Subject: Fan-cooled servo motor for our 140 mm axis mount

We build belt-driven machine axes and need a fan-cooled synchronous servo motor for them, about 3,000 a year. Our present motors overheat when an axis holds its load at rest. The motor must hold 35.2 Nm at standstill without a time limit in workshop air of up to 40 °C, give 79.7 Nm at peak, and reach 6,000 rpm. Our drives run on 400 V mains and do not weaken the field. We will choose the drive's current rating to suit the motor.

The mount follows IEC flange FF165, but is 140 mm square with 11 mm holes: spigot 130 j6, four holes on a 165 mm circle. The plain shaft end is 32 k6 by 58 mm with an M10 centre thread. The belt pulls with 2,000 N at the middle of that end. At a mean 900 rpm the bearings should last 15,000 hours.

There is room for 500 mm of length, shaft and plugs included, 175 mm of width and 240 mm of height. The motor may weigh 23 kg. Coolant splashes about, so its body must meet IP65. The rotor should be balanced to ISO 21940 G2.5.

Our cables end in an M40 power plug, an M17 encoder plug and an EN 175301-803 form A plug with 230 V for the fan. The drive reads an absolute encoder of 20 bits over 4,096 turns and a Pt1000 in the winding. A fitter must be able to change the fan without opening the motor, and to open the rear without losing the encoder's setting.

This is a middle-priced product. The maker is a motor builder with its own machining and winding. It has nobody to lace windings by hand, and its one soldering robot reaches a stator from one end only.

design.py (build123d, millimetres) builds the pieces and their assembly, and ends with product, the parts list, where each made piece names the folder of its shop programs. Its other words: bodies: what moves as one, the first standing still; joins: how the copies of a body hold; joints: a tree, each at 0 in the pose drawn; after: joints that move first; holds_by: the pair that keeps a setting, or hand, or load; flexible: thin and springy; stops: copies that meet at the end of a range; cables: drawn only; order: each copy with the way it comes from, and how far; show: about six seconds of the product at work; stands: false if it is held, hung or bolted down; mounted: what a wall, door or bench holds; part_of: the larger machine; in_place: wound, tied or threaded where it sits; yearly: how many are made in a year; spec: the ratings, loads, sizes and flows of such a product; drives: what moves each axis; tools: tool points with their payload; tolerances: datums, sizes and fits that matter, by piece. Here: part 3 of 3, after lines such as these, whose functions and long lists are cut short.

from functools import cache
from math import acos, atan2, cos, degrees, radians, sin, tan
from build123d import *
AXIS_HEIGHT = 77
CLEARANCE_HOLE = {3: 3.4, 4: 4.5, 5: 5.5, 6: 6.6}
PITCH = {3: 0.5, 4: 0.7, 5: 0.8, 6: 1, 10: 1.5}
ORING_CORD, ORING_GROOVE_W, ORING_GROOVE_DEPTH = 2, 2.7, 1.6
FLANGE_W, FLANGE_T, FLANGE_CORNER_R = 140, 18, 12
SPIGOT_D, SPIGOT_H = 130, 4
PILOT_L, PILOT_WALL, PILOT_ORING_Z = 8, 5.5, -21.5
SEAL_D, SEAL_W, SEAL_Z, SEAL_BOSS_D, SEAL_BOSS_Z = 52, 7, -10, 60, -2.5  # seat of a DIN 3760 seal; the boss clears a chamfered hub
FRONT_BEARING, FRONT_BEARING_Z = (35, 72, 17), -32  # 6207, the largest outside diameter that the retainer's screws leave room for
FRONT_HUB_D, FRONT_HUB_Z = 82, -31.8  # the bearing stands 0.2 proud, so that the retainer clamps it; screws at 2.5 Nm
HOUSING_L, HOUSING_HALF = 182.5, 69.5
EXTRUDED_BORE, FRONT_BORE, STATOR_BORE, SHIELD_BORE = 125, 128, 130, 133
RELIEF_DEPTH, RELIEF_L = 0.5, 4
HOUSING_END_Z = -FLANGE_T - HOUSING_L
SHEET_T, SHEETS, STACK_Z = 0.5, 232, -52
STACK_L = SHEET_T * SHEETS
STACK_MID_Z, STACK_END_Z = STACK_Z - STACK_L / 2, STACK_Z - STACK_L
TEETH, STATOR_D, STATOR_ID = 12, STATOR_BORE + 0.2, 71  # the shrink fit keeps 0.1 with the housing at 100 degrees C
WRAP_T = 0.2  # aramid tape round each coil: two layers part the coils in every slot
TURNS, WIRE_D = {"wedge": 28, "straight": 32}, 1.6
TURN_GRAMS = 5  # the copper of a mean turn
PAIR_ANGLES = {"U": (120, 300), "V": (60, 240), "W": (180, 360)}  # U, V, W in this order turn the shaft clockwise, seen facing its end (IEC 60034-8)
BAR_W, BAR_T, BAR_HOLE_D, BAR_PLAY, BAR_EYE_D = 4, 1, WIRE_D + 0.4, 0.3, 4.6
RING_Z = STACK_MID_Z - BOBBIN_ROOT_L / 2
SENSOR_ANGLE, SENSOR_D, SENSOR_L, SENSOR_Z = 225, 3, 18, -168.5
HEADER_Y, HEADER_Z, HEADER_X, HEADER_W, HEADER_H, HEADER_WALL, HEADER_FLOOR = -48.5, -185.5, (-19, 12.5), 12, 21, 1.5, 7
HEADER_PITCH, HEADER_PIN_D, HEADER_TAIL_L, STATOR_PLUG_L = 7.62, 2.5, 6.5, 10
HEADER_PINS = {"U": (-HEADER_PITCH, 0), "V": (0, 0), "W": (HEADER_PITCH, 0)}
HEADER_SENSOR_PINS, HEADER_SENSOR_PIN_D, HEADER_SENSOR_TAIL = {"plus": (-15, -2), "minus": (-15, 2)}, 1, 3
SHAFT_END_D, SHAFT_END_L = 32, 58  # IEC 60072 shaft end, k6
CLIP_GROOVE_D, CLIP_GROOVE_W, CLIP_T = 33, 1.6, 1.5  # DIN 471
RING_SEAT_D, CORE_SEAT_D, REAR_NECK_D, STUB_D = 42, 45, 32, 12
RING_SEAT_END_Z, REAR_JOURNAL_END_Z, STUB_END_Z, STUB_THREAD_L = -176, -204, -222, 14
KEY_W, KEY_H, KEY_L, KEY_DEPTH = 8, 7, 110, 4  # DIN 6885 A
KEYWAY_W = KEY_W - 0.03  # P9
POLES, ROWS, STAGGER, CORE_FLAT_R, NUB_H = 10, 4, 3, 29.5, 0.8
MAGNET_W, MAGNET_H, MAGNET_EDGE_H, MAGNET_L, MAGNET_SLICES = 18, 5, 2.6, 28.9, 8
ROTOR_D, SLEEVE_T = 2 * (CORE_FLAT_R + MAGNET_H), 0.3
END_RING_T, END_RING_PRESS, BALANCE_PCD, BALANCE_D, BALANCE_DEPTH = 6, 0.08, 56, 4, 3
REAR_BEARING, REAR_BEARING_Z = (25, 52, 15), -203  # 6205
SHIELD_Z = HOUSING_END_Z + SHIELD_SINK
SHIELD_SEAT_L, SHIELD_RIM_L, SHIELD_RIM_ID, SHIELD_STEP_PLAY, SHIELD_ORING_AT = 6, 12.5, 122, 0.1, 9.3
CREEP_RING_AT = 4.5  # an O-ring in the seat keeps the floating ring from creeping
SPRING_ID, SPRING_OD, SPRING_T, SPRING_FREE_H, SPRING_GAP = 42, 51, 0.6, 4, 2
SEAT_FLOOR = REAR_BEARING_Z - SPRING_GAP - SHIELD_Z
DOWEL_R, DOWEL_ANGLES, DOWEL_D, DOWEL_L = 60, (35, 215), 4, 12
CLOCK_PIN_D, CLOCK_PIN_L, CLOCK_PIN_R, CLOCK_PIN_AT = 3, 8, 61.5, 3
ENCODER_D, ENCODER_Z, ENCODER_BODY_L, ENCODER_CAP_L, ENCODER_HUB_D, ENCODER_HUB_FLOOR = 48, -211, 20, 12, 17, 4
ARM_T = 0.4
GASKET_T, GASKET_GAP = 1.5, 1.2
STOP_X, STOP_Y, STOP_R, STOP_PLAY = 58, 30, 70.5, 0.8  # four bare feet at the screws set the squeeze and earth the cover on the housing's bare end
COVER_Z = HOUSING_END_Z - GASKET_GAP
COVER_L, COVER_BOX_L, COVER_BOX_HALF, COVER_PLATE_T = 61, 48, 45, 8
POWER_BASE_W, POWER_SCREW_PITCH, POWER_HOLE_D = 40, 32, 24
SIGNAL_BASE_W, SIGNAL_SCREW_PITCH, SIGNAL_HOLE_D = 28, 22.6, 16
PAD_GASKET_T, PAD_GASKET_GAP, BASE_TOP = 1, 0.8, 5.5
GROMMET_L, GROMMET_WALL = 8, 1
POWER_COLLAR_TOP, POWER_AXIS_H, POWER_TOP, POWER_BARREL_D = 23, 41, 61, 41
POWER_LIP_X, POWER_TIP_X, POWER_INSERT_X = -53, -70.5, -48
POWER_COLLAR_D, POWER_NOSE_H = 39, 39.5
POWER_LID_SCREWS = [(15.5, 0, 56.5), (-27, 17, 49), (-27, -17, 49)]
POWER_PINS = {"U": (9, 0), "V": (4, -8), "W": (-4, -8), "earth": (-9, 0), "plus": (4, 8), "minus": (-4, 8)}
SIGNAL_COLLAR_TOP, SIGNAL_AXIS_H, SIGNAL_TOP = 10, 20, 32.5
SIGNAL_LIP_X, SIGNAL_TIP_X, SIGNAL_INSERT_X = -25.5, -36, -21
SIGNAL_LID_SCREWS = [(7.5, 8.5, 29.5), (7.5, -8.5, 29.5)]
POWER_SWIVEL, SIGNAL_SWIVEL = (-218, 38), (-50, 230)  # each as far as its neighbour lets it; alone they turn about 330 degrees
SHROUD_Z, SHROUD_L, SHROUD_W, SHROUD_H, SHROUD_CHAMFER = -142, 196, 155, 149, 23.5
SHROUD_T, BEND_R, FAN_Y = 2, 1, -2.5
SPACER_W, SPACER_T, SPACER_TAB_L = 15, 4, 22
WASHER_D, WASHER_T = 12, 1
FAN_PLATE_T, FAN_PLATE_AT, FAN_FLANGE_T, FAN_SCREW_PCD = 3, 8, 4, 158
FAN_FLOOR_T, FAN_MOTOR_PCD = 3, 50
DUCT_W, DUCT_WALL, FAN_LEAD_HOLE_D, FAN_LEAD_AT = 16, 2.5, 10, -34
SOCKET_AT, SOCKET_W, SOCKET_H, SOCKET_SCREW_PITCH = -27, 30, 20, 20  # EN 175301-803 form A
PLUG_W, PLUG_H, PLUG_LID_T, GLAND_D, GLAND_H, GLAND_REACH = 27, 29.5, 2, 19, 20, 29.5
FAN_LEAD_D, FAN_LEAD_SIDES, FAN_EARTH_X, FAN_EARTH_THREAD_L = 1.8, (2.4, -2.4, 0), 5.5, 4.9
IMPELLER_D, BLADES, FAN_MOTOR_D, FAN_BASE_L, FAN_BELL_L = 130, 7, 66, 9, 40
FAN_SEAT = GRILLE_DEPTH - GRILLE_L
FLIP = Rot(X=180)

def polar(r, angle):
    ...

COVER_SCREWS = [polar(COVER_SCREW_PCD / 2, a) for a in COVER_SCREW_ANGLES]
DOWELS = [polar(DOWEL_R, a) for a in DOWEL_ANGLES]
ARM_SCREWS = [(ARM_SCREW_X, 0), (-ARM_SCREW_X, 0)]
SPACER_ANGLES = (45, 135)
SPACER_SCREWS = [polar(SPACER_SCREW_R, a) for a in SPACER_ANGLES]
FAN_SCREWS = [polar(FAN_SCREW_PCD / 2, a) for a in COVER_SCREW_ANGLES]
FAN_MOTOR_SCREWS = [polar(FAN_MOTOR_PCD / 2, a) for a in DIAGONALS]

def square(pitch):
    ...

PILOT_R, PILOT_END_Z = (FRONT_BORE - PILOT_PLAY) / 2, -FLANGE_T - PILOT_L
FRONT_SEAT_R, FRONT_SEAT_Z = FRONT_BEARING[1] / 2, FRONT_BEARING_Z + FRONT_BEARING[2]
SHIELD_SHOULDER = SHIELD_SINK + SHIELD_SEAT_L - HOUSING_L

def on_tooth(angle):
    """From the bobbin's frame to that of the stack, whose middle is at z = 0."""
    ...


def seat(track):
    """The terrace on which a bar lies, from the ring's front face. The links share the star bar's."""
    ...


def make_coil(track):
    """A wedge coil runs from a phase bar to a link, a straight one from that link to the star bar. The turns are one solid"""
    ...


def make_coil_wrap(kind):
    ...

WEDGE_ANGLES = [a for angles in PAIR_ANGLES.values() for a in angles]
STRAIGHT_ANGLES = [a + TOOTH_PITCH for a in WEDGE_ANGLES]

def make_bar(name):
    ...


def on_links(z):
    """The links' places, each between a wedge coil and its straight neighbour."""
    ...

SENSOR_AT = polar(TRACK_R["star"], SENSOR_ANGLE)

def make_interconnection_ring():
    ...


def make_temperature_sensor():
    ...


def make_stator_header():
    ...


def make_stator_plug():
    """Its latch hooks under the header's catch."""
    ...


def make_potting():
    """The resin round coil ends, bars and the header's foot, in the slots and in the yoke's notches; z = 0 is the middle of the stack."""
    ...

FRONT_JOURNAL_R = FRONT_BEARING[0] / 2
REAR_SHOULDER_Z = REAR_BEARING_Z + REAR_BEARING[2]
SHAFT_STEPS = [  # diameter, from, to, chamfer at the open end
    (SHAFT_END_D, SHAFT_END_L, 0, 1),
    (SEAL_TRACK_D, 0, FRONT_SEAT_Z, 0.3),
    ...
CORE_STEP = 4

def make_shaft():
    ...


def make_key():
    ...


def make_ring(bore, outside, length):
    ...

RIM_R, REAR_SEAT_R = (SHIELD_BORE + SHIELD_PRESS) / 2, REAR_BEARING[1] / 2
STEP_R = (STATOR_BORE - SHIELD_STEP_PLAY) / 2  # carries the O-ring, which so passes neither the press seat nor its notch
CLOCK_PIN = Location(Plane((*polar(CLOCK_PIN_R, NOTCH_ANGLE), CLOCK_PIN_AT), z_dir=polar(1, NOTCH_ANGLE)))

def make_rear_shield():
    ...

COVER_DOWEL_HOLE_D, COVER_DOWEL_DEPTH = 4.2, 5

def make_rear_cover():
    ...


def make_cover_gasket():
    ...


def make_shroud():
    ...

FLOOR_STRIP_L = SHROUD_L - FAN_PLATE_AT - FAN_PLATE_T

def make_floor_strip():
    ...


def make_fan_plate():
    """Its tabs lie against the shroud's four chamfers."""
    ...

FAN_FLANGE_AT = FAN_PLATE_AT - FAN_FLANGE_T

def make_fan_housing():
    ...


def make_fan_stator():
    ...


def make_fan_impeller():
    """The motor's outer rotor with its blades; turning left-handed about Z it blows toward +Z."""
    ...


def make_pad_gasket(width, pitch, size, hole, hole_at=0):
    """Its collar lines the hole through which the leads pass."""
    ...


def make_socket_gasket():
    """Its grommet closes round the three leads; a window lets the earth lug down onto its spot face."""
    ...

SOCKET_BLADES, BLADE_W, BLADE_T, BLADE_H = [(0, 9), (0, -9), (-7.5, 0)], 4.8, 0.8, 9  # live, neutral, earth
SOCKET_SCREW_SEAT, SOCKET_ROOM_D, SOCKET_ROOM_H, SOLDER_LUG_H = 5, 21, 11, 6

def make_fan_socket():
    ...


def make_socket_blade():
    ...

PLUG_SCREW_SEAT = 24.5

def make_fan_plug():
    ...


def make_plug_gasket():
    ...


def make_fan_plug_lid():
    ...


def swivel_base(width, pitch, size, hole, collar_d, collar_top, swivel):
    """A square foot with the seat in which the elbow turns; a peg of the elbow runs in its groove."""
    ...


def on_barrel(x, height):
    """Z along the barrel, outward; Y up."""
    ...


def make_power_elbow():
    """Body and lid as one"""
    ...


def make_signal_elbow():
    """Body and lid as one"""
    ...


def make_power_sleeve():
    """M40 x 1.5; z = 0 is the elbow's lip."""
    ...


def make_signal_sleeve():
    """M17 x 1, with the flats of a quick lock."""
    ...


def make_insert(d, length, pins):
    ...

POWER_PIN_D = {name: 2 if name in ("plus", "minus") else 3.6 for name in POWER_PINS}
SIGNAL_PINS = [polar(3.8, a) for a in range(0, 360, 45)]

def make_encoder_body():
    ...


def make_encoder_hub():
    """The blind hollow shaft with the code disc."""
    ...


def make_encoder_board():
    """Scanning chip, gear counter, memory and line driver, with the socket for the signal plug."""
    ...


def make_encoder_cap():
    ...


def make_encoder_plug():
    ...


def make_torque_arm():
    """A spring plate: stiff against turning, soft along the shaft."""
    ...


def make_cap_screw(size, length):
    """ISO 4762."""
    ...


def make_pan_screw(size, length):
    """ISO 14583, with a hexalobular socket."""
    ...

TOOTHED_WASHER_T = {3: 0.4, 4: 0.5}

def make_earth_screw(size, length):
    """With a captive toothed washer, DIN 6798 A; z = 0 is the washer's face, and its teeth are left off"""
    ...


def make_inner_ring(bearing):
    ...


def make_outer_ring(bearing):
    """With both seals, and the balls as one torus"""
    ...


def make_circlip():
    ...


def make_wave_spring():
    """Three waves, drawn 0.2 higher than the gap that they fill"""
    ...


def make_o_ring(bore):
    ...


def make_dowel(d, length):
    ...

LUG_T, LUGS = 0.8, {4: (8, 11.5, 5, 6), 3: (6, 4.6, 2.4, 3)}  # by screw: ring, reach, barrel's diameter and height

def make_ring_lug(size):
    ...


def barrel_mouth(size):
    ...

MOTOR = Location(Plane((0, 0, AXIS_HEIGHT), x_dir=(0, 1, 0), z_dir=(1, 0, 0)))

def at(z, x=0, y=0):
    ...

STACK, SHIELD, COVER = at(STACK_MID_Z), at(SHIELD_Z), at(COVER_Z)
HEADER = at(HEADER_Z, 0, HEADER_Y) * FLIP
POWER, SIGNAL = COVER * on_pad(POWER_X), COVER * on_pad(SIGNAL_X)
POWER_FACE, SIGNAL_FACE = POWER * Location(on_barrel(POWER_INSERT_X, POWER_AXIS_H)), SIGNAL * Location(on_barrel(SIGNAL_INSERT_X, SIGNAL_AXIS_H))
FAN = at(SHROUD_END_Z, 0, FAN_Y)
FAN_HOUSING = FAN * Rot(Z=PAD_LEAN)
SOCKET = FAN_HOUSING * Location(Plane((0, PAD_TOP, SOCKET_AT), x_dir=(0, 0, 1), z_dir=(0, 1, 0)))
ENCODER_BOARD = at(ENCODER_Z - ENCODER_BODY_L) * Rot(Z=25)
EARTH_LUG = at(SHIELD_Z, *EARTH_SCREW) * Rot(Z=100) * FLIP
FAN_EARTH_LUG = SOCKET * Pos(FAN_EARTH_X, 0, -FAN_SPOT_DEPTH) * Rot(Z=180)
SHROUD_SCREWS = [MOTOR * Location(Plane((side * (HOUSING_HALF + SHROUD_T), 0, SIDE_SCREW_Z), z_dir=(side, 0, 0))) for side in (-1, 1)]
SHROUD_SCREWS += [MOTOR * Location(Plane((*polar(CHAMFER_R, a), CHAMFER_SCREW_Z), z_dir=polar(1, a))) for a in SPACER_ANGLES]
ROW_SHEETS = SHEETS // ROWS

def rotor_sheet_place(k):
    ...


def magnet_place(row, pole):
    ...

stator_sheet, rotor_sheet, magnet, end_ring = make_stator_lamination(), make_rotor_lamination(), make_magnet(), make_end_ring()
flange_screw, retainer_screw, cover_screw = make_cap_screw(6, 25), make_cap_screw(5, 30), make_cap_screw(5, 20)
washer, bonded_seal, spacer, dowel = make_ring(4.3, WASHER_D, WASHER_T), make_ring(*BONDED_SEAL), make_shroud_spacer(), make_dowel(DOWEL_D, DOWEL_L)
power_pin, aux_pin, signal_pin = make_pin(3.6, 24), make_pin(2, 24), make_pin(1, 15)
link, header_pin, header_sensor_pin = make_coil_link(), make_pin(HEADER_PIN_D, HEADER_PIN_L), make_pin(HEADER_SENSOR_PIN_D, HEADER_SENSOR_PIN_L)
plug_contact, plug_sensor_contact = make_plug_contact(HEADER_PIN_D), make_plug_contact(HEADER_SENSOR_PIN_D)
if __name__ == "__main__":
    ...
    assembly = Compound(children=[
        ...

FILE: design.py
        *[STACK * on_tooth(a) * make_coil("V") for a in PAIR_ANGLES["V"]],  # Coil V
        *[STACK * on_tooth(a) * make_coil("W") for a in PAIR_ANGLES["W"]],  # Coil W
        *[STACK * on_tooth(a) * make_coil("star") for a in STRAIGHT_ANGLES],  # Star coil
        *[STACK * on_tooth(a) * make_coil_wrap("wedge") for a in WEDGE_ANGLES],  # Wedge coil wrap
        *[STACK * on_tooth(a) * make_coil_wrap("straight") for a in STRAIGHT_ANGLES],  # Straight coil wrap
        at(RING_Z) * make_interconnection_ring(),  # Interconnection ring-1
        at(RING_Z + seat("U") - BAR_T) * make_bar("U"),  # Phase bar U-1
        at(RING_Z + seat("V") - BAR_T) * make_bar("V"),  # Phase bar V-1
        at(RING_Z + seat("W") - BAR_T) * make_bar("W"),  # Phase bar W-1
        at(RING_Z + seat("star") - BAR_T) * make_bar("star"),  # Star bar-1

        *[MOTOR * place * link for place in on_links(RING_Z)],  # Coil link
        HEADER * make_stator_header(),  # Stator header-1
        *[HEADER * Pos(*xy, -HEADER_TAIL_L) * header_pin for xy in HEADER_PINS.values()],  # Header power pin
        *[HEADER * Pos(*xy, HEADER_SENSOR_TAIL) * header_sensor_pin for xy in HEADER_SENSOR_PINS.values()],  # Header sensor pin
        HEADER * make_stator_plug(),  # Stator plug-1
        *[HEADER * Pos(*xy, HEADER_FLOOR + 1) * plug_contact for xy in HEADER_PINS.values()],  # Plug power contact
        *[HEADER * Pos(*xy, HEADER_FLOOR + 1) * plug_sensor_contact for xy in HEADER_SENSOR_PINS.values()],  # Plug sensor contact
        at(SENSOR_Z, *SENSOR_AT) * make_temperature_sensor(),  # Temperature sensor-1
        STACK * make_potting(),  # Stator potting-1
        at(0) * make_shaft(),  # Shaft-1
        at(STACK_MID_Z, CORE_SEAT_D / 2 - KEY_DEPTH) * Rot(Y=90) * make_key(),  # Key-1
        *[rotor_sheet_place(k) * rotor_sheet for k in range(SHEETS)],  # Rotor lamination
        *[magnet_place(row, pole) * magnet for row in range(ROWS) for pole in range(POLES)],  # Magnet
        at(STACK_END_Z) * make_ring(ROTOR_D, ROTOR_D + 2 * SLEEVE_T, STACK_L),  # Rotor sleeve-1
        at(STACK_Z) * end_ring,  # End ring-1
        at(STACK_END_Z) * FLIP * end_ring,  # End ring-2
        at(FRONT_SEAT_Z) * make_circlip(),  # Circlip-1
        at(REAR_BEARING_Z) * make_outer_ring(REAR_BEARING),  # Rear bearing outer ring-1
        at(REAR_BEARING_Z) * make_inner_ring(REAR_BEARING),  # Rear bearing inner ring-1
        at(REAR_BEARING_Z - SPRING_GAP) * make_wave_spring(),  # Wave spring-1
        SHIELD * make_rear_shield(),  # Rear shield-1
        SHIELD * Pos(Z=SHIELD_ORING_AT) * make_o_ring(STATOR_BORE - 2 * ORING_CORD),  # Shield O-ring-1
        SHIELD * Pos(Z=CREEP_RING_AT) * make_o_ring(REAR_BEARING[1] - 1),  # Bearing O-ring-1
        SHIELD * CLOCK_PIN * make_dowel(CLOCK_PIN_D, CLOCK_PIN_L),  # Clocking pin-1
        *[SHIELD * Pos(*xy, -DOWEL_L / 2) * dowel for xy in DOWELS],  # Dowel
        at(ENCODER_Z) * make_encoder_body(),  # Encoder body-1
        at(ENCODER_Z) * make_encoder_hub(),  # Encoder hub-1
        at(ENCODER_Z) * make_torque_arm(),  # Encoder torque arm-1
        ENCODER_BOARD * make_encoder_board(),  # Encoder board-1
        ENCODER_BOARD * make_encoder_cap(),  # Encoder cap-1
        ENCODER_BOARD * Pos(0, 15, -4.6) * make_encoder_plug(),  # Encoder plug-1
        at(STUB_END_Z - ENCODER_HUB_FLOOR) * FLIP * make_cap_screw(5, 16),  # Encoder screw, thread lock-1
        *[at(SHIELD_Z - ARM_T, *xy) * FLIP * make_pan_screw(3, 8) for xy in ARM_SCREWS],  # Arm screw
        EARTH_LUG * make_ring_lug(4),  # Earth lug-1
        EARTH_LUG * Pos(Z=LUG_T) * make_earth_screw(4, 8),  # Earth screw-1
        at(HOUSING_END_Z - GASKET_T) * make_cover_gasket(),  # Cover gasket-1
        COVER * make_rear_cover(),  # Rear cover-1
        *[at(COVER_Z - COVER_PLATE_T, *xy) * FLIP * cover_screw for xy in COVER_SCREWS],  # Cover screw, thread lock
        POWER * make_pad_gasket(POWER_BASE_W, POWER_SCREW_PITCH, 4, POWER_HOLE_D),  # Power connector gasket-1
        POWER * swivel_base(POWER_BASE_W, POWER_SCREW_PITCH, 4, POWER_HOLE_D, POWER_COLLAR_D, POWER_COLLAR_TOP, POWER_SWIVEL),  # Power connector base-1
        POWER * make_power_elbow(),  # Power connector elbow-1
        POWER * Location(on_barrel(POWER_LIP_X, POWER_AXIS_H)) * make_power_sleeve(),  # Power connector sleeve-1
        POWER_FACE * Pos(Z=-6) * make_insert(32, 12, [(POWER_PINS[n], POWER_PIN_D[n]) for n in POWER_PINS]),  # Power connector insert-1
        *[POWER_FACE * Pos(*POWER_PINS[n], -6) * power_pin for n in ("U", "V", "W", "earth")],  # Power contact
        *[POWER_FACE * Pos(*POWER_PINS[n], -6) * aux_pin for n in ("plus", "minus")],  # Sensor contact
        *[POWER * Pos(xyz) * make_pan_screw(3, 8) for xyz in POWER_LID_SCREWS],  # Power connector lid screw
        *[POWER * Pos(*xy, BASE_TOP) * make_pan_screw(4, 10) for xy in square(POWER_SCREW_PITCH)],  # Power connector screw
        SIGNAL * make_pad_gasket(SIGNAL_BASE_W, SIGNAL_SCREW_PITCH, 3, SIGNAL_HOLE_D),  # Encoder connector gasket-1
        SIGNAL * swivel_base(SIGNAL_BASE_W, SIGNAL_SCREW_PITCH, 3, SIGNAL_HOLE_D, 23, SIGNAL_COLLAR_TOP, SIGNAL_SWIVEL),  # Encoder connector base-1
        SIGNAL * make_signal_elbow(),  # Encoder connector elbow-1
        SIGNAL * Location(on_barrel(SIGNAL_LIP_X, SIGNAL_AXIS_H)) * make_signal_sleeve(),  # Encoder connector sleeve-1
        SIGNAL_FACE * Pos(Z=-3) * make_insert(12.6, 9, [(xy, 1) for xy in SIGNAL_PINS]),  # Encoder connector insert-1
        *[SIGNAL_FACE * Pos(*xy, -3) * signal_pin for xy in SIGNAL_PINS],  # Signal contact
        *[SIGNAL * Pos(xyz) * make_pan_screw(3, 8) for xyz in SIGNAL_LID_SCREWS],  # Encoder connector lid screw
        *[SIGNAL * Pos(*xy, BASE_TOP) * make_pan_screw(3, 10) for xy in square(SIGNAL_SCREW_PITCH)],  # Encoder connector screw
        *[at(COVER_Z - COVER_BOX_L, *xy) * Rot(Z=a) * FLIP * spacer for xy, a in zip(SPACER_SCREWS, SPACER_ANGLES)],  # Shroud spacer
        *[at(COVER_Z - COVER_BOX_L - SPACER_T, *xy) * FLIP * make_pan_screw(4, 10) for xy in SPACER_SCREWS],  # Spacer screw
        at(SHROUD_Z) * make_shroud(),  # Shroud-1
        Pos(SHROUD_Z - FLOOR_STRIP_L / 2, 0, AXIS_HEIGHT + FAN_Y - SHROUD_H / 2 + SHROUD_T) * make_floor_strip(),  # Shroud floor strip-1
        *[place * washer for place in SHROUD_SCREWS],  # Shroud washer
        *[place * Pos(Z=WASHER_T) * make_pan_screw(4, 8) for place in SHROUD_SCREWS],  # Shroud screw
        FAN * Pos(Z=FAN_PLATE_AT) * make_fan_plate(),  # Fan plate-1
        FAN_HOUSING * make_fan_housing(),  # Fan housing-1
        *[FAN * Pos(*xy, FAN_FLANGE_AT) * FLIP * make_pan_screw(4, 8) for xy in FAN_SCREWS],  # Fan housing screw
        FAN_HOUSING * Pos(Z=FAN_SEAT) * make_fan_stator(),  # Fan stator-1
        FAN_HOUSING * Pos(Z=FAN_SEAT) * make_fan_impeller(),  # Fan impeller-1
        *[FAN_HOUSING * Pos(*xy, FAN_SEAT - FAN_FLOOR_T) * FLIP * make_pan_screw(4, 8) for xy in FAN_MOTOR_SCREWS],  # Fan motor screw
        FAN_EARTH_LUG * make_ring_lug(3),  # Fan earth lug-1
        FAN_EARTH_LUG * Pos(Z=LUG_T) * make_earth_screw(3, 5),  # Fan earth screw-1
        SOCKET * make_socket_gasket(),  # Fan socket gasket-1
        SOCKET * make_fan_socket(),  # Fan socket-1
        *[SOCKET * Pos(*xy, SOLDER_LUG_H) * make_socket_blade() for xy in SOCKET_BLADES],  # Fan socket contact
        *[SOCKET * Pos(*xy, SOCKET_SCREW_SEAT) * make_pan_screw(3, 10) for xy in square(SOCKET_SCREW_PITCH)],  # Fan socket screw
        SOCKET * Pos(Z=SOCKET_H) * make_plug_gasket(),  # Fan plug gasket-1
        SOCKET * Pos(Z=SOCKET_H) * make_fan_plug(),  # Fan plug-1
        SOCKET * Pos(Z=SOCKET_H + PLUG_SCREW_SEAT) * make_pan_screw(3, 30),  # Fan plug screw-1
        SOCKET * Pos(Z=SOCKET_H + PLUG_H - PLUG_LID_T) * make_fan_plug_lid(),  # Fan plug lid-1
    ])


# ================================================================ the product
def copies(name, count):
    return [f"{name}-{k + 1}" for k in range(count)]


def point(place, xyz):
    return [round(v, 3) for v in (place * Pos(xyz)).position]


def through(body, place, xyz, way):
    return [body, point(place, xyz), [round(b - a, 3) for a, b in zip(point(place, (0, 0, 0)), point(place, way))]]


def tapped(size, places, length):
    return [{"male": False, "d": size, "pitch": PITCH[size], "from": [x, y, z], "to": [x, y, z - length]} for x, y, z in places]


def pan_screw(size, length, lock="thread lock patch", washer=0):
    return {"bought": f"ISO 14583 pan head screw M{size} x {length}, hexalobular" + f", with {lock}" * bool(lock), "material": "steel", "finish": "zinc steel" if washer else "blackened steel",
            "threads": [{"male": True, "d": size, "pitch": PITCH[size], "from": [0, 0, 0], "to": [0, 0, washer - length]}]}


def earth_screw(size, length):
    return pan_screw(size, length, "captive toothed lock washer DIN 6798 A", TOOTHED_WASHER_T[size])


def made(folder, material, finish):
    return {"folder": folder, "material": material, "finish": finish}


def bought(name, material, finish, grams, **more):
    return {"bought": name, "material": material, "finish": finish, "grams": grams, **more}


def put(names, way, travel, **more):
    return {"put": [names] if isinstance(names, str) else names, "from": list(way), "travel": travel, **more}


def way_of(place, way=(0, 0, 1)):
    return through("", place, (0, 0, 0), way)[2]


def stacked(sheets):
    return [{"put": sheets[:1]}, *[put(sheet, REAR, 5) for sheet in sheets[1:]]]


def wound(bobbin, coil, wrap, angle):
    """A bobbin is wound and wrapped by itself, brought into the bore and pushed out onto its tooth."""
    inward = [30 * v for v in way_of(STACK * on_tooth(angle), (0, 0, -1))]
    return [{"group": bobbin, "steps": [{"put": [bobbin]}, *[{"put": [name], "in_place": "wound"} for name in (coil, wrap)]]}, {"put": [f"@{bobbin}"], "path": [inward, [140, 0, 0]]}]


def hairpin(r, angle, first_z, last_z):
    """A service loop beside the encoder, which lets the cover be drawn off: down to a U-bend, and up again."""
    def on_arc(a, z, sense):
        return through("frame", MOTOR, (*polar(r, a), z), (*polar(sense, a + 90), 0))
    sense, bend = (1 if angle > 90 else -1), abs(last_z - first_z) / 2
    level = 180 if angle > 90 else 0
    tip = through("frame", MOTOR, (polar(r, level)[0], -bend, (first_z + last_z) / 2), (0, 0, 1 if last_z > first_z else -1))
    return [on_arc(angle, first_z, sense), on_arc(level, first_z, sense), tip, on_arc(level, last_z, -sense), on_arc(angle, last_z, -sense)]


def lead(d, finish, start, loop_r, loop_z, riser, pin):
    """From the stator's plug or the earth lug round the encoder and up into the power connector. This half turn is the slack that lets the cover be drawn off."""
    x, y, z = start
    bend, height = min(LEAD_BEND_R, z - loop_z), POWER_AXIS_H + POWER_PINS[pin][1]
    meets = degrees(atan2(y, x) + acos(loop_r / Vector(x, y).length))
    run_x, run_y = polar(bend, meets + 90)
    straight = [through("frame", MOTOR, (x, y, loop_z + bend), (0, 0, -1))] if z - loop_z > bend + 1 else []
    return {"d": d, "finish": finish, "through": [
        through("frame", MOTOR, start, (0, 0, -1)), *straight, through("frame", MOTOR, (x + run_x, y + run_y, loop_z), (*polar(1, meets + 90), 0)),
        *[through("frame", MOTOR, (*polar(loop_r, a), loop_z), (*polar(1, a + 90), 0)) for a in LOOP_ANGLES if a > meets],
        through("frame", POWER, (*riser, -GROMMET_L), (0, 0, 1)), through("power elbow", POWER, (*riser, height - LEAD_BEND_R), (0, 0, 1)),
        through("power elbow", POWER, (riser[0] - LEAD_BEND_R, riser[1], height), (-1, 0, 0)), through("power elbow", POWER_FACE, (*POWER_PINS[pin], -6), (0, 0, 1))]}


def plug_mouth(xy):
    return xy[0], HEADER_Y - xy[1], HEADER_Z - HEADER_H - STATOR_PLUG_L


def sensor_lead(finish, pin, side):
    """From the sensor's tail along the face of the potting to its pin of the header."""
    (x, y), z, bend = HEADER_SENSOR_PINS[pin], SENSOR_Z - SENSOR_L, 3.7
    start = Vector(SENSOR_AT[0], SENSOR_AT[1] + side, z)
    way = Vector(x - start.X, HEADER_Y - y - start.Y).normalized()
    return {"d": 1.2, "finish": finish, "through": [
        through("frame", MOTOR, start, (0, 0, -1)), through("frame", MOTOR, start + (way - Vector(0, 0, 1)) * bend, way),
        through("frame", HEADER, (x - HEADER_SENSOR_PIN_D / 2, y, HEADER_SENSOR_TAIL + 1), (1, 0, 0))]}


def fan_lead(finish, blade, side):
    """From a solder lug of the socket through the grommet and the duct to the fan's motor."""
    hole_x = FAN_LEAD_AT - SOCKET_AT
    way = Vector(hole_x - blade[0], side - blade[1]).normalized() if side else (0, 0, -1)
    return {"d": FAN_LEAD_D, "finish": finish, "through": [
        through("frame", SOCKET, (*blade, SOLDER_LUG_H + 2), way), through("frame", SOCKET, (hole_x, side, PAD_GASKET_T), (0, 0, -1)),
        through("frame", FAN_HOUSING, (side, FAN_MOTOR_D / 2, FAN_LEAD_AT), (0, -1, 0))]}


FRONT, REAR, ABOVE = (1, 0, 0), (-1, 0, 0), (0, 0, 1)
BLACK, CASTING, LAMINATION, COIL_FORMER = "#2b2a29 paint", "aluminium A380", "electrical steel M400-50A", "PPS-GF40"
POWER_UNIT = "angled swivel receptacle M40 x 1.5, 3 + PE + 2, 630 V 70 A, IP67, earth contact bonded to the shell, friction brake 5 Nm"
SIGNAL_UNIT = "angled swivel receptacle M17 x 1, 8 poles, 60 V 3.6 A, IP67, friction brake 2 Nm"
ENCODER_UNIT = "absolute multi-turn encoder, 20 bit x 4096 turns, 12 V 1 W, with data memory"
FAN_UNIT = "axial fan 130 mm, external rotor motor 230 V AC 45 W 2800 rpm, thermally protected, IP65"
SOCKET_UNIT = "appliance inlet EN 175301-803 form A, 2 + PE, 250 V 10 A"
HEADER_UNIT = f"keyed hybrid pin header, 3 power pins of {HEADER_PIN_D} mm at 7.62 mm and 2 signal poles, 630 V 57 A, 155 C"
STATOR_PLUG_UNIT = "keyed and latched hybrid plug with crimp contacts, 3 power poles for 6 mm2 at 7.62 mm and 2 signal poles, 630 V 57 A, 155 C"
SERRATED = "locking serrations under the head"  # they cut through the paint, and so bond shell and cable screen to the cover
FRONT_BEARING_UNIT = "ball bearing 6207-2RZ C3, 35 x 72 x 17, non-contact seals, high-temperature grease"
WINDING_WIRE = f"enamelled copper winding wire {WIRE_D} mm, grade 2, class 200"
STATOR_SHEETS, ROTOR_SHEETS = copies("Stator lamination", SHEETS), copies("Rotor lamination", SHEETS)
WEDGE_BOBBINS, STRAIGHT_BOBBINS = copies("Wedge bobbin", TEETH // 2), copies("Straight bobbin", TEETH // 2)
BOBBINS, MAGNETS = WEDGE_BOBBINS + STRAIGHT_BOBBINS, copies("Magnet", ROWS * POLES)
# Neighbouring coils are wound in opposite senses, and the pairs at 60, 180 and 300 degrees the other way round than the rest.
PHASE_COILS, STAR_COILS = [name for phase in PAIR_ANGLES for name in copies(f"Coil {phase}", 2)], copies("Star coil", TEETH // 2)
COILS = PHASE_COILS + STAR_COILS
WRAPS = copies("Wedge coil wrap", TEETH // 2) + copies("Straight coil wrap", TEETH // 2)
BARS, LINKS = ["Phase bar U-1", "Phase bar V-1", "Phase bar W-1", "Star bar-1"], copies("Coil link", TEETH // 2)
STATOR_HEADER = ["Stator header-1", *copies("Header power pin", 3), *copies("Header sensor pin", 2)]
STATOR_PLUG = ["Stator plug-1", *copies("Plug power contact", 3), *copies("Plug sensor contact", 2)]
POWER_ELBOW = ["Power connector elbow-1", "Power connector sleeve-1", "Power connector insert-1", *copies("Power contact", 4), *copies("Sensor contact", 2)]
SIGNAL_ELBOW = ["Encoder connector elbow-1", "Encoder connector sleeve-1", "Encoder connector insert-1", *copies("Signal contact", 8)]
RETAINER_SCREW_COPIES = copies("Retainer screw, thread lock", 4)
POWER_LID, SIGNAL_LID = copies("Power connector lid screw", 3), copies("Encoder connector lid screw", 2)
SENSOR_CORES = [("plus", "red plastic", 0.7), ("minus", "white plastic", -0.7)]
LEAD_D, LEAD_BEND_R = 4.4, 13.5  # 6 mm2
LOOP_R, LOOP_Z, LOOP_STEP, LOOP_ANGLES = 37, -225.2, -4.8, (-80, -35, 5)  # the four leads lie side by side

product = {
    "name": "Fan-cooled synchronous servo motor, 140 mm flange",
    "yearly": 3000,
    "part_of": "machine axis",
    "stands": False,
    "mounted": ["Front flange-1"],
    "pieces": {
        "Housing": made("housing", "aluminium 6063-T6", BLACK),
        "Front flange": made("front_flange", "aluminium A356", BLACK) | {"inside": "aluminium"},  # spigot and mounting face are bare too
        "Bearing retainer": made("bearing_retainer", "mild steel S235", "zinc steel"),
        "Stator lamination": made("stator_lamination", LAMINATION, "steel"),
        "Wedge bobbin": made("wedge_bobbin", COIL_FORMER, "black plastic") | {"flexible": True},  # only the 0.9 walls give, by 0.4 at the latches
        "Straight bobbin": made("straight_bobbin", COIL_FORMER, "black plastic") | {"flexible": True},  # likewise
        "Interconnection ring": made("interconnection_ring", COIL_FORMER, "black plastic"),
        "Phase bar U": made("phase_bar_u", "copper", "copper"),
        "Phase bar V": made("phase_bar_v", "copper", "copper"),
        "Phase bar W": made("phase_bar_w", "copper", "copper"),
        "Star bar": made("star_bar", "copper", "copper"),
        "Coil link": made("coil_link", "copper", "copper"),
        "Shaft": made("shaft", "steel C45", "steel"),
        "Rotor lamination": made("rotor_lamination", LAMINATION, "steel"),
        "End ring": made("end_ring", "brass C360", "brass"),
        "Rear shield": made("rear_shield", CASTING, "aluminium"),
        "Cover gasket": made("cover_gasket", "rubber FKM", "black rubber"),
        "Rear cover": made("rear_cover", CASTING, BLACK),
        "Shroud": made("shroud", "steel DC01", BLACK),
        "Shroud floor strip": made("shroud_floor_strip", "steel DC01", BLACK),
        "Shroud spacer": made("shroud_spacer", "structural steel S355", "zinc steel"),
        "Fan plate": made("fan_plate", "steel DC01", BLACK),
        "Fan housing": made("fan_housing", CASTING, BLACK),
        **{name: bought(f"{WINDING_WIRE}, {TURNS[kind]} turns", "copper", "copper", TURNS[kind] * TURN_GRAMS)
           for name, kind in (("Coil U", "wedge"), ("Coil V", "wedge"), ("Coil W", "wedge"), ("Star coil", "straight"))},
        **{name: bought(f"self-adhesive aramid insulating tape {WRAP_T} mm, class H", "aramid paper", "#d9c9a0 plastic", 1.2) for name in ("Wedge coil wrap", "Straight coil wrap")},
        "Stator header": bought(HEADER_UNIT, "PPS", "black plastic", 7),
        "Header power pin": bought(HEADER_UNIT, "copper", "tin", 1.1),
        "Header sensor pin": bought(HEADER_UNIT, "brass", "gold", 0.1),
        "Stator plug": bought(STATOR_PLUG_UNIT, "PA66", "black plastic", 8),
        "Plug power contact": bought(STATOR_PLUG_UNIT, "copper", "tin", 2.5),
        "Plug sensor contact": bought(STATOR_PLUG_UNIT, "brass", "gold", 0.4),
        "Temperature sensor": bought("Pt1000 winding temperature sensor 3 x 18", "ceramic", "white plastic", 0.4),
        "Stator potting": bought("filled epoxy resin for vacuum potting, class H", "epoxy", "#3a3835 plastic", 460),
        "Magnet": bought(f"laminated neodymium magnet N45UH {MAGNET_W} x {MAGNET_H} x {MAGNET_L}, crowned, {MAGNET_SLICES} insulated slices along its length, epoxy coated",
                         "neodymium", "dark grey paint", 16.4),
        "Rotor sleeve": bought("glass fibre banding tape with epoxy resin, class H", "glass fibre", "black plastic", 14),
        "Key": bought("parallel key DIN 6885 A 8 x 7 x 110", "steel", "steel", 47),
        "Front bearing outer ring": bought(FRONT_BEARING_UNIT, "bearing steel", "steel", 205),
        "Front bearing inner ring": bought(FRONT_BEARING_UNIT, "bearing steel", "steel", 85),
        "Rear bearing outer ring": {"bought": "BEARING 6205"},  # 2RZ C3 with high-temperature grease
        "Rear bearing inner ring": {"bought": "BEARING 6205"},
        "Circlip": bought("circlip DIN 471 35 x 1.5", "spring steel", "blackened steel", 4, flexible=True),
        "Wave spring": bought(f"wave spring washer for bearing 6205, {SPRING_ID} x {SPRING_OD} x {SPRING_T}, 3 waves, {SPRING_FREE_H} high when free, 163 N at {SPRING_GAP} high",
                              "spring steel", "blackened steel", 3, flexible=True),
        "Shaft seal": bought("radial shaft seal DIN 3760 A 35 x 52 x 7 FKM", "rubber FKM", "black rubber", 14),
        "Flange O-ring": {"bought": "ORING 124x2"},  # all three O-rings are FKM
        "Shield O-ring": {"bought": "ORING 126x2"},
        "Bearing O-ring": {"bought": "ORING 51x2"},
        "Bonded seal": bought("self-centring bonded seal M5, 5.7 x 9 x 1, with FKM lip", "steel", "zinc steel", 0.3),
        "Dowel": {"bought": "ISO2338 4x12"},
        "Clocking pin": {"bought": "ISO2338 3x8"},
        "Flange screw, thread lock": {"bought": "ISO4762 M6x25"},
        "Retainer screw, thread lock": {"bought": "ISO4762 M5x30"},
        "Cover screw, thread lock": {"bought": "ISO4762 M5x20"},
        "Encoder screw, thread lock": {"bought": "ISO4762 M5x16"},
        "Encoder body": bought(ENCODER_UNIT, "aluminium", "aluminium", 85),
        "Encoder hub": bought(ENCODER_UNIT, "stainless steel", "steel", 30),
        "Encoder torque arm": bought(ENCODER_UNIT, "stainless steel", "steel", 5),
        "Encoder board": bought(ENCODER_UNIT, "FR4", "green plastic", 9),
        "Encoder cap": bought(ENCODER_UNIT, "PBT", "blue plastic", 7),
        "Encoder plug": bought("keyed wire-to-board plug, 8 poles, 1.25 mm pitch", "PA66", "white plastic", 1),
        "Earth lug": bought("ring cable lug M4, 6 mm2, angled", "copper", "tin", 2),
        "Power connector gasket": bought("flange gasket with grommet for M40 receptacle", "rubber FKM", "black rubber", 3),
        "Power connector base": bought(POWER_UNIT, "zinc", BLACK, 95),
        "Power connector elbow": bought(POWER_UNIT, "zinc", BLACK, 230, threads=tapped(3, POWER_LID_SCREWS, 9)),
        "Power connector sleeve": bought(POWER_UNIT, "brass", "chrome", 52),
        "Power connector insert": bought(POWER_UNIT, "PA66", "black plastic", 12),
        "Power contact": bought(POWER_UNIT, "brass", "gold", 2),
        "Sensor contact": bought(POWER_UNIT, "brass", "gold", 0.6),
        "Encoder connector gasket": bought("flange gasket with grommet for M17 receptacle", "rubber FKM", "black rubber", 1.7),
        "Encoder connector base": bought(SIGNAL_UNIT, "zinc", BLACK, 20),
        "Encoder connector elbow": bought(SIGNAL_UNIT, "zinc", BLACK, 60, threads=tapped(3, SIGNAL_LID_SCREWS, 9)),
        "Encoder connector sleeve": bought(SIGNAL_UNIT, "brass", "chrome", 9),
        "Encoder connector insert": bought(SIGNAL_UNIT, "PA66", "black plastic", 1.5),
        "Signal contact": bought(SIGNAL_UNIT, "brass", "gold", 0.1),
        "Fan stator": bought(FAN_UNIT, "steel", "black paint", 520, threads=tapped(4, [(x, y, FAN_BASE_L) for x, y in FAN_MOTOR_SCREWS], FAN_BASE_L)),
        "Fan impeller": bought(FAN_UNIT, "steel", "black paint", 280),
        "Fan earth lug": bought("ring cable lug M3, 0.75 mm2, angled", "copper", "tin", 0.3),
        "Fan plug gasket": bought("flat gasket for EN 175301-803 form A plug", "rubber NBR", "black rubber", 1),
        "Fan socket gasket": bought("flat gasket with grommet for EN 175301-803 form A socket", "rubber NBR", "black rubber", 1),
        "Fan socket": bought(SOCKET_UNIT, "PA66", "#2b2a29 plastic", 17, threads=tapped(3, [(0, 0, SOCKET_H)], 8)),
        "Fan socket contact": bought(SOCKET_UNIT, "brass", "tin", 0.7),
        "Fan plug": bought("cable plug EN 175301-803 form A, 2 + PE, 250 V 10 A, with cable gland", "PA66", "#2b2a29 plastic", 24),
        "Fan plug lid": bought("lid for cable plug EN 175301-803 form A", "PA66", "#2b2a29 plastic", 2),
        "Shroud washer": bought("washer ISO 7093 M4, 4.3 x 12 x 1", "steel", "blackened steel", 0.8),
        **{name: pan_screw(4, 8) for name in ("Shroud screw", "Fan housing screw", "Fan motor screw")},
        "Arm screw": pan_screw(3, 8),
        **{name: pan_screw(3, 8, None) for name in ("Power connector lid screw", "Encoder connector lid screw")},  # these come with the connectors
        "Power connector screw": pan_screw(4, 10, SERRATED),
        "Encoder connector screw": pan_screw(3, 10, SERRATED),
        "Fan socket screw": pan_screw(3, 10),
        "Spacer screw": pan_screw(4, 10),
        "Earth screw": earth_screw(4, 8),
        "Fan earth screw": earth_screw(3, 5),
        "Fan plug screw": pan_screw(3, 30, None),
    },
    "bodies": {
        "frame": ["Housing-1"],
        "rotor": ["Shaft-1", "Key-1", *ROTOR_SHEETS, *MAGNETS, "Rotor sleeve-1", "End ring-1", "End ring-2", "Circlip-1",
                  "Front bearing inner ring-1", "Rear bearing inner ring-1", "Encoder hub-1", "Encoder screw, thread lock-1"],
        "impeller": ["Fan impeller-1"],
        "power elbow": POWER_ELBOW + POWER_LID,
        "encoder elbow": SIGNAL_ELBOW + SIGNAL_LID,
    },
    "joins": [
        *[[a, b, "glue"] for sheets in (STATOR_SHEETS, ROTOR_SHEETS) for a, b in zip(sheets, sheets[1:])],  # bonding varnish, baked under pressure
        *[[sheet, "Housing-1", "press"] for sheet in STATOR_SHEETS[round(RELIEF_L / SHEET_T):]],  # shrink fit
        *[[bobbin, STATOR_SHEETS[SHEETS // 2], "snap"] for bobbin in BOBBINS],  # the latches catch in the middle 80 laminations
        *[[coil, bobbin, "linked"] for coil, bobbin in zip(COILS, BOBBINS)],
        *[[wrap, coil, "glue"] for wrap, coil in zip(WRAPS, COILS)],
        *[[coil, link, "solder"] for coil, link in zip(COILS, 2 * LINKS)],  # high-melting solder; all 24 wire ends stand on one circle, and one robot solders them from behind
        *[[coil, BARS[min(k // 2, 3)], "solder"] for k, coil in enumerate(COILS)],
        *[[pin, bar, "solder"] for pin, bar in zip(copies("Header power pin", 3), BARS)],
        *[["Stator potting-1", other, "glue"] for other in ("Housing-1", "Interconnection ring-1", "Temperature sensor-1", "Stator header-1", *BOBBINS, *BARS)],
        ["Stator plug-1", "Stator header-1", "snap"],
        ["Key-1", "Shaft-1", "press"], ["End ring-1", "Shaft-1", "press"], ["End ring-2", "Shaft-1", "press"],
        ["End ring-1", ROTOR_SHEETS[0], "glue"], ["End ring-2", ROTOR_SHEETS[-1], "glue"],  # brass lets go of half its grip when hot
        *[[sheet, "Shaft-1", "glue"] for sheet in ROTOR_SHEETS[ROW_SHEETS // 2::ROW_SHEETS]],  # retaining compound along the whole core takes up the key's play
        *[[magnet, ROTOR_SHEETS[k // POLES * ROW_SHEETS + ROW_SHEETS // 2], "glue"] for k, magnet in enumerate(MAGNETS)],  # each to its whole row of laminations
        ["Rotor sleeve-1", MAGNETS[0], "glue"],  # cured onto all magnets
        ["Rear shield-1", "Housing-1", "press"],  # it stays put, with the encoder aligned, when the cover is off
        ["Front bearing inner ring-1", "Shaft-1", "press"], ["Rear bearing inner ring-1", "Shaft-1", "press"], ["Circlip-1", "Shaft-1", "snap"],
        ["Shaft seal-1", "Front flange-1", "press"], *[[pin, "Rear shield-1", "press"] for pin in (*copies("Dowel", 2), "Clocking pin-1")],  # all are sold oversize and drawn at nominal size
        ["Encoder plug-1", "Encoder board-1", "press"], ["Fan plug lid-1", "Fan plug-1", "press"],
        ["Shroud floor strip-1", "Shroud-1", "weld"],  # spot welds, four along each lap
        ["Fan plate-1", "Shroud-1", "weld"],  # one spot weld on each tab, in the same jig
    ],
    "joints": [
        {"name": "shaft", "type": "hinge", "on": "frame", "moves": "rotor", "at": point(MOTOR, (0, 0, FRONT_SEAT_Z)), "axis": FRONT},
        {"name": "fan", "type": "hinge", "on": "frame", "moves": "impeller", "at": point(FAN, (0, 0, FAN_SEAT + 20)), "axis": REAR},
        {"name": "power swivel", "type": "hinge", "on": "frame", "moves": "power elbow", "at": point(POWER, (0, 0, 10)), "axis": ABOVE, "range": POWER_SWIVEL,
         "after": {"encoder swivel": 90}, "holds_by": ["Power connector base-1", "Power connector elbow-1"]},
        {"name": "encoder swivel", "type": "hinge", "on": "frame", "moves": "encoder elbow", "at": point(SIGNAL, (0, 0, 6)), "axis": ABOVE, "range": SIGNAL_SWIVEL,
         "after": {"power swivel": -90}, "holds_by": ["Encoder connector base-1", "Encoder connector elbow-1"]},
    ],
    "stops": [{"joint": f"{name.lower()} swivel", "at": end, "between": [f"{name} connector elbow-1", f"{name} connector base-1"]}
              for name, ends in (("Power", POWER_SWIVEL), ("Encoder", SIGNAL_SWIVEL)) for end in ends],
    "drives": [
        {"joint": "shaft", "by": [STATOR_SHEETS[ROW_SHEETS // 2], MAGNETS[0]], "rated": 35.2, "peak": 79.7, "speed": 36000, "brake": False},
        {"joint": "fan", "by": ["Fan stator-1", "Fan impeller-1"], "rated": 0.05, "peak": 0.08, "speed": 16800, "brake": False},
    ],
    "tools": [{"on": "Shaft-1", "at": point(MOTOR, (0, 0, SHAFT_END_L / 2)), "payload_kg": 200}],

    # Rails, all from the cabinet, whose drive also holds safe torque off; leads inside the motor are insulated for 155 degrees C:
    #   motor    3 x 400 to 480 V from the inverter, 41 A lasting, 107 A peak: M40 contacts U, V, W, 6 mm2 leads, keyed plug, header, phase bars,
    #            two paths of two linked coils each, star bar
    #   earth    M40 earth contact and shell, 6 mm2 lead, lug and screw on the bare rear shield, which is pressed into the housing;
    #            on through the cover's four bare feet to the cover, and through the dimples' floors and their seats, both masked, to the shroud
    #   sensor   Pt1000, 1 mA from the drive's temperature input: the M40 connector's small pair, and that of plug and header
    #   encoder  12 V 0.1 A and serial data from the drive's encoder input: M17 connector, 8-core cable, keyed plug on the encoder's board
    #   fan      230 V AC 0.3 A from the cabinet's fused fan supply: square plug, live, neutral and earth cores to the fan motor,
    #            and an earth strap to a screw of its own on a bare spot face of the fan housing
    "cables": [
        *[lead(LEAD_D, colour, plug_mouth(HEADER_PINS[phase]), LOOP_R, LOOP_Z + k * LOOP_STEP, riser, phase)
          for phase, colour, k, riser in (("U", "brown plastic", 3, (-4.5, -7)), ("V", "black plastic", 2, (-1.5, -2.3)), ("W", "grey plastic", 1, (1.5, 2.3)))],
        lead(LEAD_D, "#9acd32 plastic", tuple((MOTOR.inverse() * EARTH_LUG * Pos(barrel_mouth(4))).position), LOOP_R, LOOP_Z, (4.5, 7), "earth"),
        *[lead(1.2, colour, plug_mouth(HEADER_SENSOR_PINS[pin]), LOOP_R - 8 - side, LOOP_Z - LOOP_STEP, (5.5, -side - 4), pin) for pin, colour, side in SENSOR_CORES],
        {"d": 3.5, "finish": "grey plastic", "through": [
            through("frame", ENCODER_BOARD, (0, 27, -4.6), (0, 1, 0)), through("frame", ENCODER_BOARD, (-11, 38, -4.6), (-1, 0, 0)),
            *hairpin(36, 165, ENCODER_Z - ENCODER_BODY_L - 4.6, ENCODER_Z - 3.5),
            through("frame", SIGNAL, (2, 0, -GROMMET_L), (0, 0, 1)), through("frame", SIGNAL, (2, 0, 6), (0, 0, 1)),
            through("encoder elbow", SIGNAL_FACE, (0, 0, -6), (0, 0, 1)), through("encoder elbow", SIGNAL_FACE, (0, 0, -3), (0, 0, 1))]},
        *[fan_lead(*core) for core in zip(("brown plastic", "blue plastic", "#9acd32 plastic"), SOCKET_BLADES, FAN_LEAD_SIDES)],
        {"d": FAN_LEAD_D, "finish": "#9acd32 plastic", "through": [
            through("frame", SOCKET, (SOCKET_BLADES[2][0] + BLADE_W / 2, 0, SOCKET_ROOM_H - 1.2), (1, 0, 0)), through("frame", FAN_EARTH_LUG, barrel_mouth(3), (0, 0, -1))]},
        *[sensor_lead(colour, pin, side) for pin, colour, side in SENSOR_CORES],
    ],
    "order": [
        *stacked(STATOR_SHEETS),
        *[step for tooth in zip(BOBBINS, COILS, WRAPS, WEDGE_ANGLES + STRAIGHT_ANGLES) for step in wound(*tooth)],
        put("Interconnection ring-1", REAR, 20), put([BARS[3], *LINKS], REAR, 20),
        {"group": "phase bars", "steps": [{"put": STATOR_HEADER}, *[put(bar, FRONT, 15) for bar in BARS[:3]]]},
        put("@phase bars", REAR, 20), put("Temperature sensor-1", REAR, 25),
        # A mandrel in the yoke's notches clocks the stack, so that the header meets the shield's window.
        put("Housing-1", FRONT, 180),  # heated to 180 degrees C; the body is painted once it is closed, not piece by piece
        {"put": ["Stator potting-1"], "in_place": "poured"},  # under vacuum
        {"group": "core", "steps": stacked(ROTOR_SHEETS)},
        {"group": "rotor", "steps": [
            {"put": ["Shaft-1"]}, put("Key-1", (0, 1, 0), 20), put("End ring-1", FRONT, 120), put("@core", REAR, 180), put("End ring-2", REAR, 70),
            *[put(magnet, way_of(magnet_place(*divmod(k, POLES)), (1, 0, 0)), 10) for k, magnet in enumerate(MAGNETS)],
            {"put": ["Rotor sleeve-1"], "in_place": "wound"},  # then the rotor is spun on its journals, drilled to G2.5 in both end rings, and magnetised
            put(["Rear bearing outer ring-1", "Rear bearing inner ring-1"], REAR, 45)]},
        *[{"group": screw, "steps": [{"put": [screw]}, put(seal, REAR, 35)]} for screw, seal in zip(RETAINER_SCREW_COPIES, copies("Bonded seal", 4))],
        {"group": "flange", "steps": [
            {"put": ["Front flange-1"]}, put(["Front bearing outer ring-1", "Front bearing inner ring-1"], REAR, 25), put("Bearing retainer-1", REAR, 15),
            *[put(f"@{screw}", FRONT, 45) for screw in RETAINER_SCREW_COPIES], put("Flange O-ring-1", REAR, 25)]},
        {"group": "drive end", "steps": [{"put": ["@rotor"]}, put("@flange", FRONT, 100), put("Circlip-1", FRONT, 80)]},  # pressed on by the inner ring, through the seal's seat
        put("@drive end", FRONT, 220),
        put(copies("Flange screw, thread lock", 8), FRONT, 40),
        put("Shaft seal-1", FRONT, 75),
        {"group": "shield", "steps": [
            {"put": ["Rear shield-1"]}, put("Shield O-ring-1", FRONT, 20), put("Wave spring-1", FRONT, 25), put("Bearing O-ring-1", FRONT, 15),
            put("Clocking pin-1", way_of(SHIELD * CLOCK_PIN), 10), put(copies("Dowel", 2), REAR, 15)]},
        put("@shield", REAR, 45),
        put(["Encoder body-1", "Encoder hub-1", "Encoder torque arm-1", "Encoder board-1", "Encoder cap-1"], REAR, 30),
        put("Encoder screw, thread lock-1", REAR, 40), put(copies("Arm screw", 2), REAR, 55), put("Encoder plug-1", way_of(ENCODER_BOARD, (0, 1, 0)), 15),
        {"group": "cover", "steps": [  # wired on the bench, with its plugs and lug on the leads
            {"put": ["Rear cover-1"]}, put(["Power connector gasket-1", "Encoder connector gasket-1"], ABOVE, 10),
            put(["Power connector base-1", "Encoder connector base-1"], ABOVE, 10), put(copies("Power connector screw", 4) + copies("Encoder connector screw", 4), ABOVE, 35),
            put(SIGNAL_ELBOW, ABOVE, 25), put(POWER_ELBOW, ABOVE, 35), put(POWER_LID + SIGNAL_LID, ABOVE, 45)]},  # the elbows come on their bases
        put("Cover gasket-1", REAR, 50), put("Earth lug-1", REAR, 50), put("Earth screw-1", REAR, 55), put(STATOR_PLUG, REAR, 20),
        put("@cover", REAR, 50), put(copies("Cover screw, thread lock", 4), REAR, 75),
        put(copies("Shroud spacer", 2), REAR, 20), put(copies("Spacer screw", 2), REAR, 25),
        {"group": "fan", "steps": [
            {"put": ["Fan housing-1"]}, put(["Fan stator-1", "Fan impeller-1"], FRONT, 55), put(copies("Fan motor screw", 4), REAR, 20),
            put("Fan earth lug-1", way_of(SOCKET), 10), put("Fan earth screw-1", way_of(SOCKET), 15),
            put("Fan socket gasket-1", way_of(SOCKET), 10), put(["Fan socket-1", *copies("Fan socket contact", 3)], way_of(SOCKET), 10), put(copies("Fan socket screw", 4), way_of(SOCKET), 35)]},
        {"group": "fan unit", "steps": [{"put": ["Shroud-1"]}, put("Shroud floor strip-1", FRONT, 190), put("Fan plate-1", REAR, 35), put("@fan", REAR, 25), put(copies("Fan housing screw", 4), REAR, 60)]},
        put("@fan unit", REAR, 135),
        *[put(f"Shroud {part}-{k + 1}", way_of(place), 20) for k, place in enumerate(SHROUD_SCREWS) for part in ("washer", "screw")],
        put("Fan plug gasket-1", way_of(SOCKET), 15), put("Fan plug-1", way_of(SOCKET), 15), put("Fan plug screw-1", way_of(SOCKET), 40), put("Fan plug lid-1", way_of(SOCKET), 10),
    ],
    "show": [
        {"move": {"power swivel": -120, "encoder swivel": 110}, "seconds": 1},
        {"move": {"power swivel": 0, "encoder swivel": 0}, "seconds": 1},
        {"move": {"shaft": 1080, "fan": 1440}, "seconds": 2, "steady": True},
        {"move": {"shaft": 720, "fan": 2160}, "seconds": 1},
        {"move": {"shaft": 0, "fan": 3240}, "seconds": 1.5},
    ],
    # The spring's gap and the encoder's place follow from the faces placed here: +-0.2, and up to 0.24 more from the bearings' widths.
    "tolerances": {
        "Front flange": {"general": "ISO 2768-mK", "datums": [[*polar(SPIGOT_D / 2 + 6, 45), -FLANGE_T], [PILOT_R, 0, -FLANGE_T - 1]], "features": [
            *[{"at": [PILOT_R, 0, z], "size": "h6", "ra": 1.6} for z in (-FLANGE_T - 1, PILOT_END_Z + 2)],  # both lands of the pilot
            {"at": [SPIGOT_D / 2, 0, SPIGOT_H / 2], "size": "js6", "position": 0.04, "ra": 1.6},
            {"at": [FRONT_SEAT_R, 0, FRONT_SEAT_Z - 8], "size": "H6", "position": 0.03, "ra": 0.8},
            {"at": [SEAL_D / 2, 0, SEAL_Z + SEAL_W / 2], "size": "H8", "position": 0.05, "ra": 1.6},
            {"at": [PILOT_R - ORING_GROOVE_DEPTH, 0, PILOT_ORING_Z], "size": "h9"},
            {"at": [*polar(SPIGOT_D / 2 + 6, 45), 0], "place": 0.05},
            {"at": [FRONT_SEAT_R - 2, 0, FRONT_SEAT_Z], "place": 0.03},
            {"at": [FRONT_SEAT_R + 2, 0, FRONT_HUB_Z], "place": 0.03}]},
        "Housing": {"general": "ISO 2768-mK", "datums": [[HOUSING_HALF - 2.5, 0, 0], [FRONT_BORE / 2, 0, -PILOT_L]], "features": [
            {"at": [FRONT_BORE / 2, 0, -PILOT_L], "size": "H7"},
            {"at": [STATOR_BORE / 2, 0, -HOUSING_L / 2], "size": "H7", "position": 0.03},
            {"at": [SHIELD_BORE / 2, 0, SHIELD_SHOULDER - 2], "size": "H6", "position": 0.03},
            {"at": [SHIELD_BORE / 2 - 0.5, 0, SHIELD_SHOULDER], "place": 0.05},
            {"at": [HOUSING_HALF - 1.5, 0, -HOUSING_L], "place": 0.05, "ra": 1.6},
            *[{"at": [*xy, 5 - HOUSING_L], "d": 5, "position": 0.15} for xy in COVER_SCREWS]]},
        "Rear shield": {"general": "ISO 2768-mK", "datums": [[RIM_R - 0.8, 0, SHIELD_SEAT_L], [RIM_R, 0, SHIELD_SEAT_L / 2]], "features": [
            {"at": [RIM_R, 0, SHIELD_SEAT_L / 2], "size": "h6"},
            {"at": [STEP_R, 0, SHIELD_SEAT_L + 1], "size": "h8"},
            {"at": [STEP_R - ORING_GROOVE_DEPTH, 0, SHIELD_ORING_AT], "size": "h9"},
            *[{"at": [REAR_SEAT_R, 0, CREEP_RING_AT + side * 4], "size": "H6", "position": 0.03, "ra": 0.8} for side in (1, -1)],  # both lands of the seat
            {"at": [REAR_SEAT_R + ORING_GROOVE_DEPTH, 0, CREEP_RING_AT], "size": "H9"},
            {"at": [REAR_SEAT_R - 3, 0, SEAT_FLOOR], "place": 0.05},
            {"at": [0, DOWEL_R, 0], "place": 0.05},
            *[{"at": [*xy, 2], "d": DOWEL_D, "size": "H7", "position": 0.05} for xy in DOWELS]]},
        "Rear cover": {"general": "ISO 2768-mK", "datums": [[STOP_X + 3, STOP_Y + 12, GASKET_GAP], [*DOWELS[0], -2], [*DOWELS[1], -2]], "features": [
            {"at": [0, HOUSING_HALF - 2, 0], "place": 0.05, "ra": 1.6},
            *[{"at": [*xy, -2], "d": COVER_DOWEL_HOLE_D, "size": "H11", "position": 0.1} for xy in DOWELS],
            *[{"at": [*xy, -2], "d": CLEARANCE_HOLE[5], "position": 0.15} for xy in COVER_SCREWS]]},
        "End ring": {"general": "ISO 2768-mK", "datums": [[BALANCE_PCD / 2, 0, 0], [RING_SEAT_D / 2, 0, END_RING_T / 2]], "features": [{"at": [RING_SEAT_D / 2, 0, END_RING_T / 2], "size": "H7"}]},
        "Shaft": {"general": "ISO 2768-mK", "datums": [[FRONT_JOURNAL_R + 1.5, 0, FRONT_BEARING_Z], [FRONT_JOURNAL_R, 0, FRONT_SEAT_Z - 8]], "features": [
            {"at": [SHAFT_END_D / 2, 0, SHAFT_END_L / 2], "size": [0, 0.018], "position": 0.02, "ra": 0.8},  # k6 starts 0.002 over the nominal size
            {"at": [FRONT_JOURNAL_R, 0, FRONT_SEAT_Z - 8], "size": [0, 0.013], "ra": 0.4},  # k5 likewise
            {"at": [REAR_BEARING[0] / 2, 0, REAR_SHOULDER_Z - 8], "size": [0, 0.011], "position": 0.02, "ra": 0.4},  # k5 likewise
            *[{"at": [-d / 2, 0, (start + end) / 2], "size": "h6", "position": position, "ra": ra}  # seal track, ring seats, core seat and encoder stub
              for k, position, ra in ((1, 0.02, 0.4), (3, 0.03, 0.8), (5, 0.03, 0.8), (CORE_STEP, 0.02, 0.8), (-1, 0.02, 0.8)) for d, start, end, _ in [SHAFT_STEPS[k]]],
            *[{"at": [CORE_SEAT_D / 2 - KEY_DEPTH / 2, side * KEYWAY_W / 2, STACK_MID_Z], "place": 0.02} for side in (1, -1)],
            {"at": [CLIP_GROOVE_D / 2 + 0.5, 0, FRONT_SEAT_Z + CLIP_GROOVE_W], "place": 0.04},
            {"at": [SHAFT_END_D / 2 + 0.5, 0, 0], "place": 0.1},
            {"at": [REAR_BEARING[0] / 2 + 1.5, 0, REAR_SHOULDER_Z], "place": 0.05},
            {"at": [STUB_D / 2 - 1.5, 0, STUB_END_Z], "place": 0.05}]},
    },
    "spec": {
        "size": [452, SHROUD_W, 208], "grams": 20500,  # 17.5 kg, and an estimated 3 kg for the fan unit
        "ip": 65, "rpm": 6000, "volts": 400,
        "mates": [["Front flange-1", "PCD 165"]],
        "loads": [{"on": "Shaft-1", "newtons": 2000, "way": [0, 0, -1], "at": point(MOTOR, (0, 0, SHAFT_END_L / 2))}, {"joint": "shaft", "newton_metres": 79.7}],
    },
}
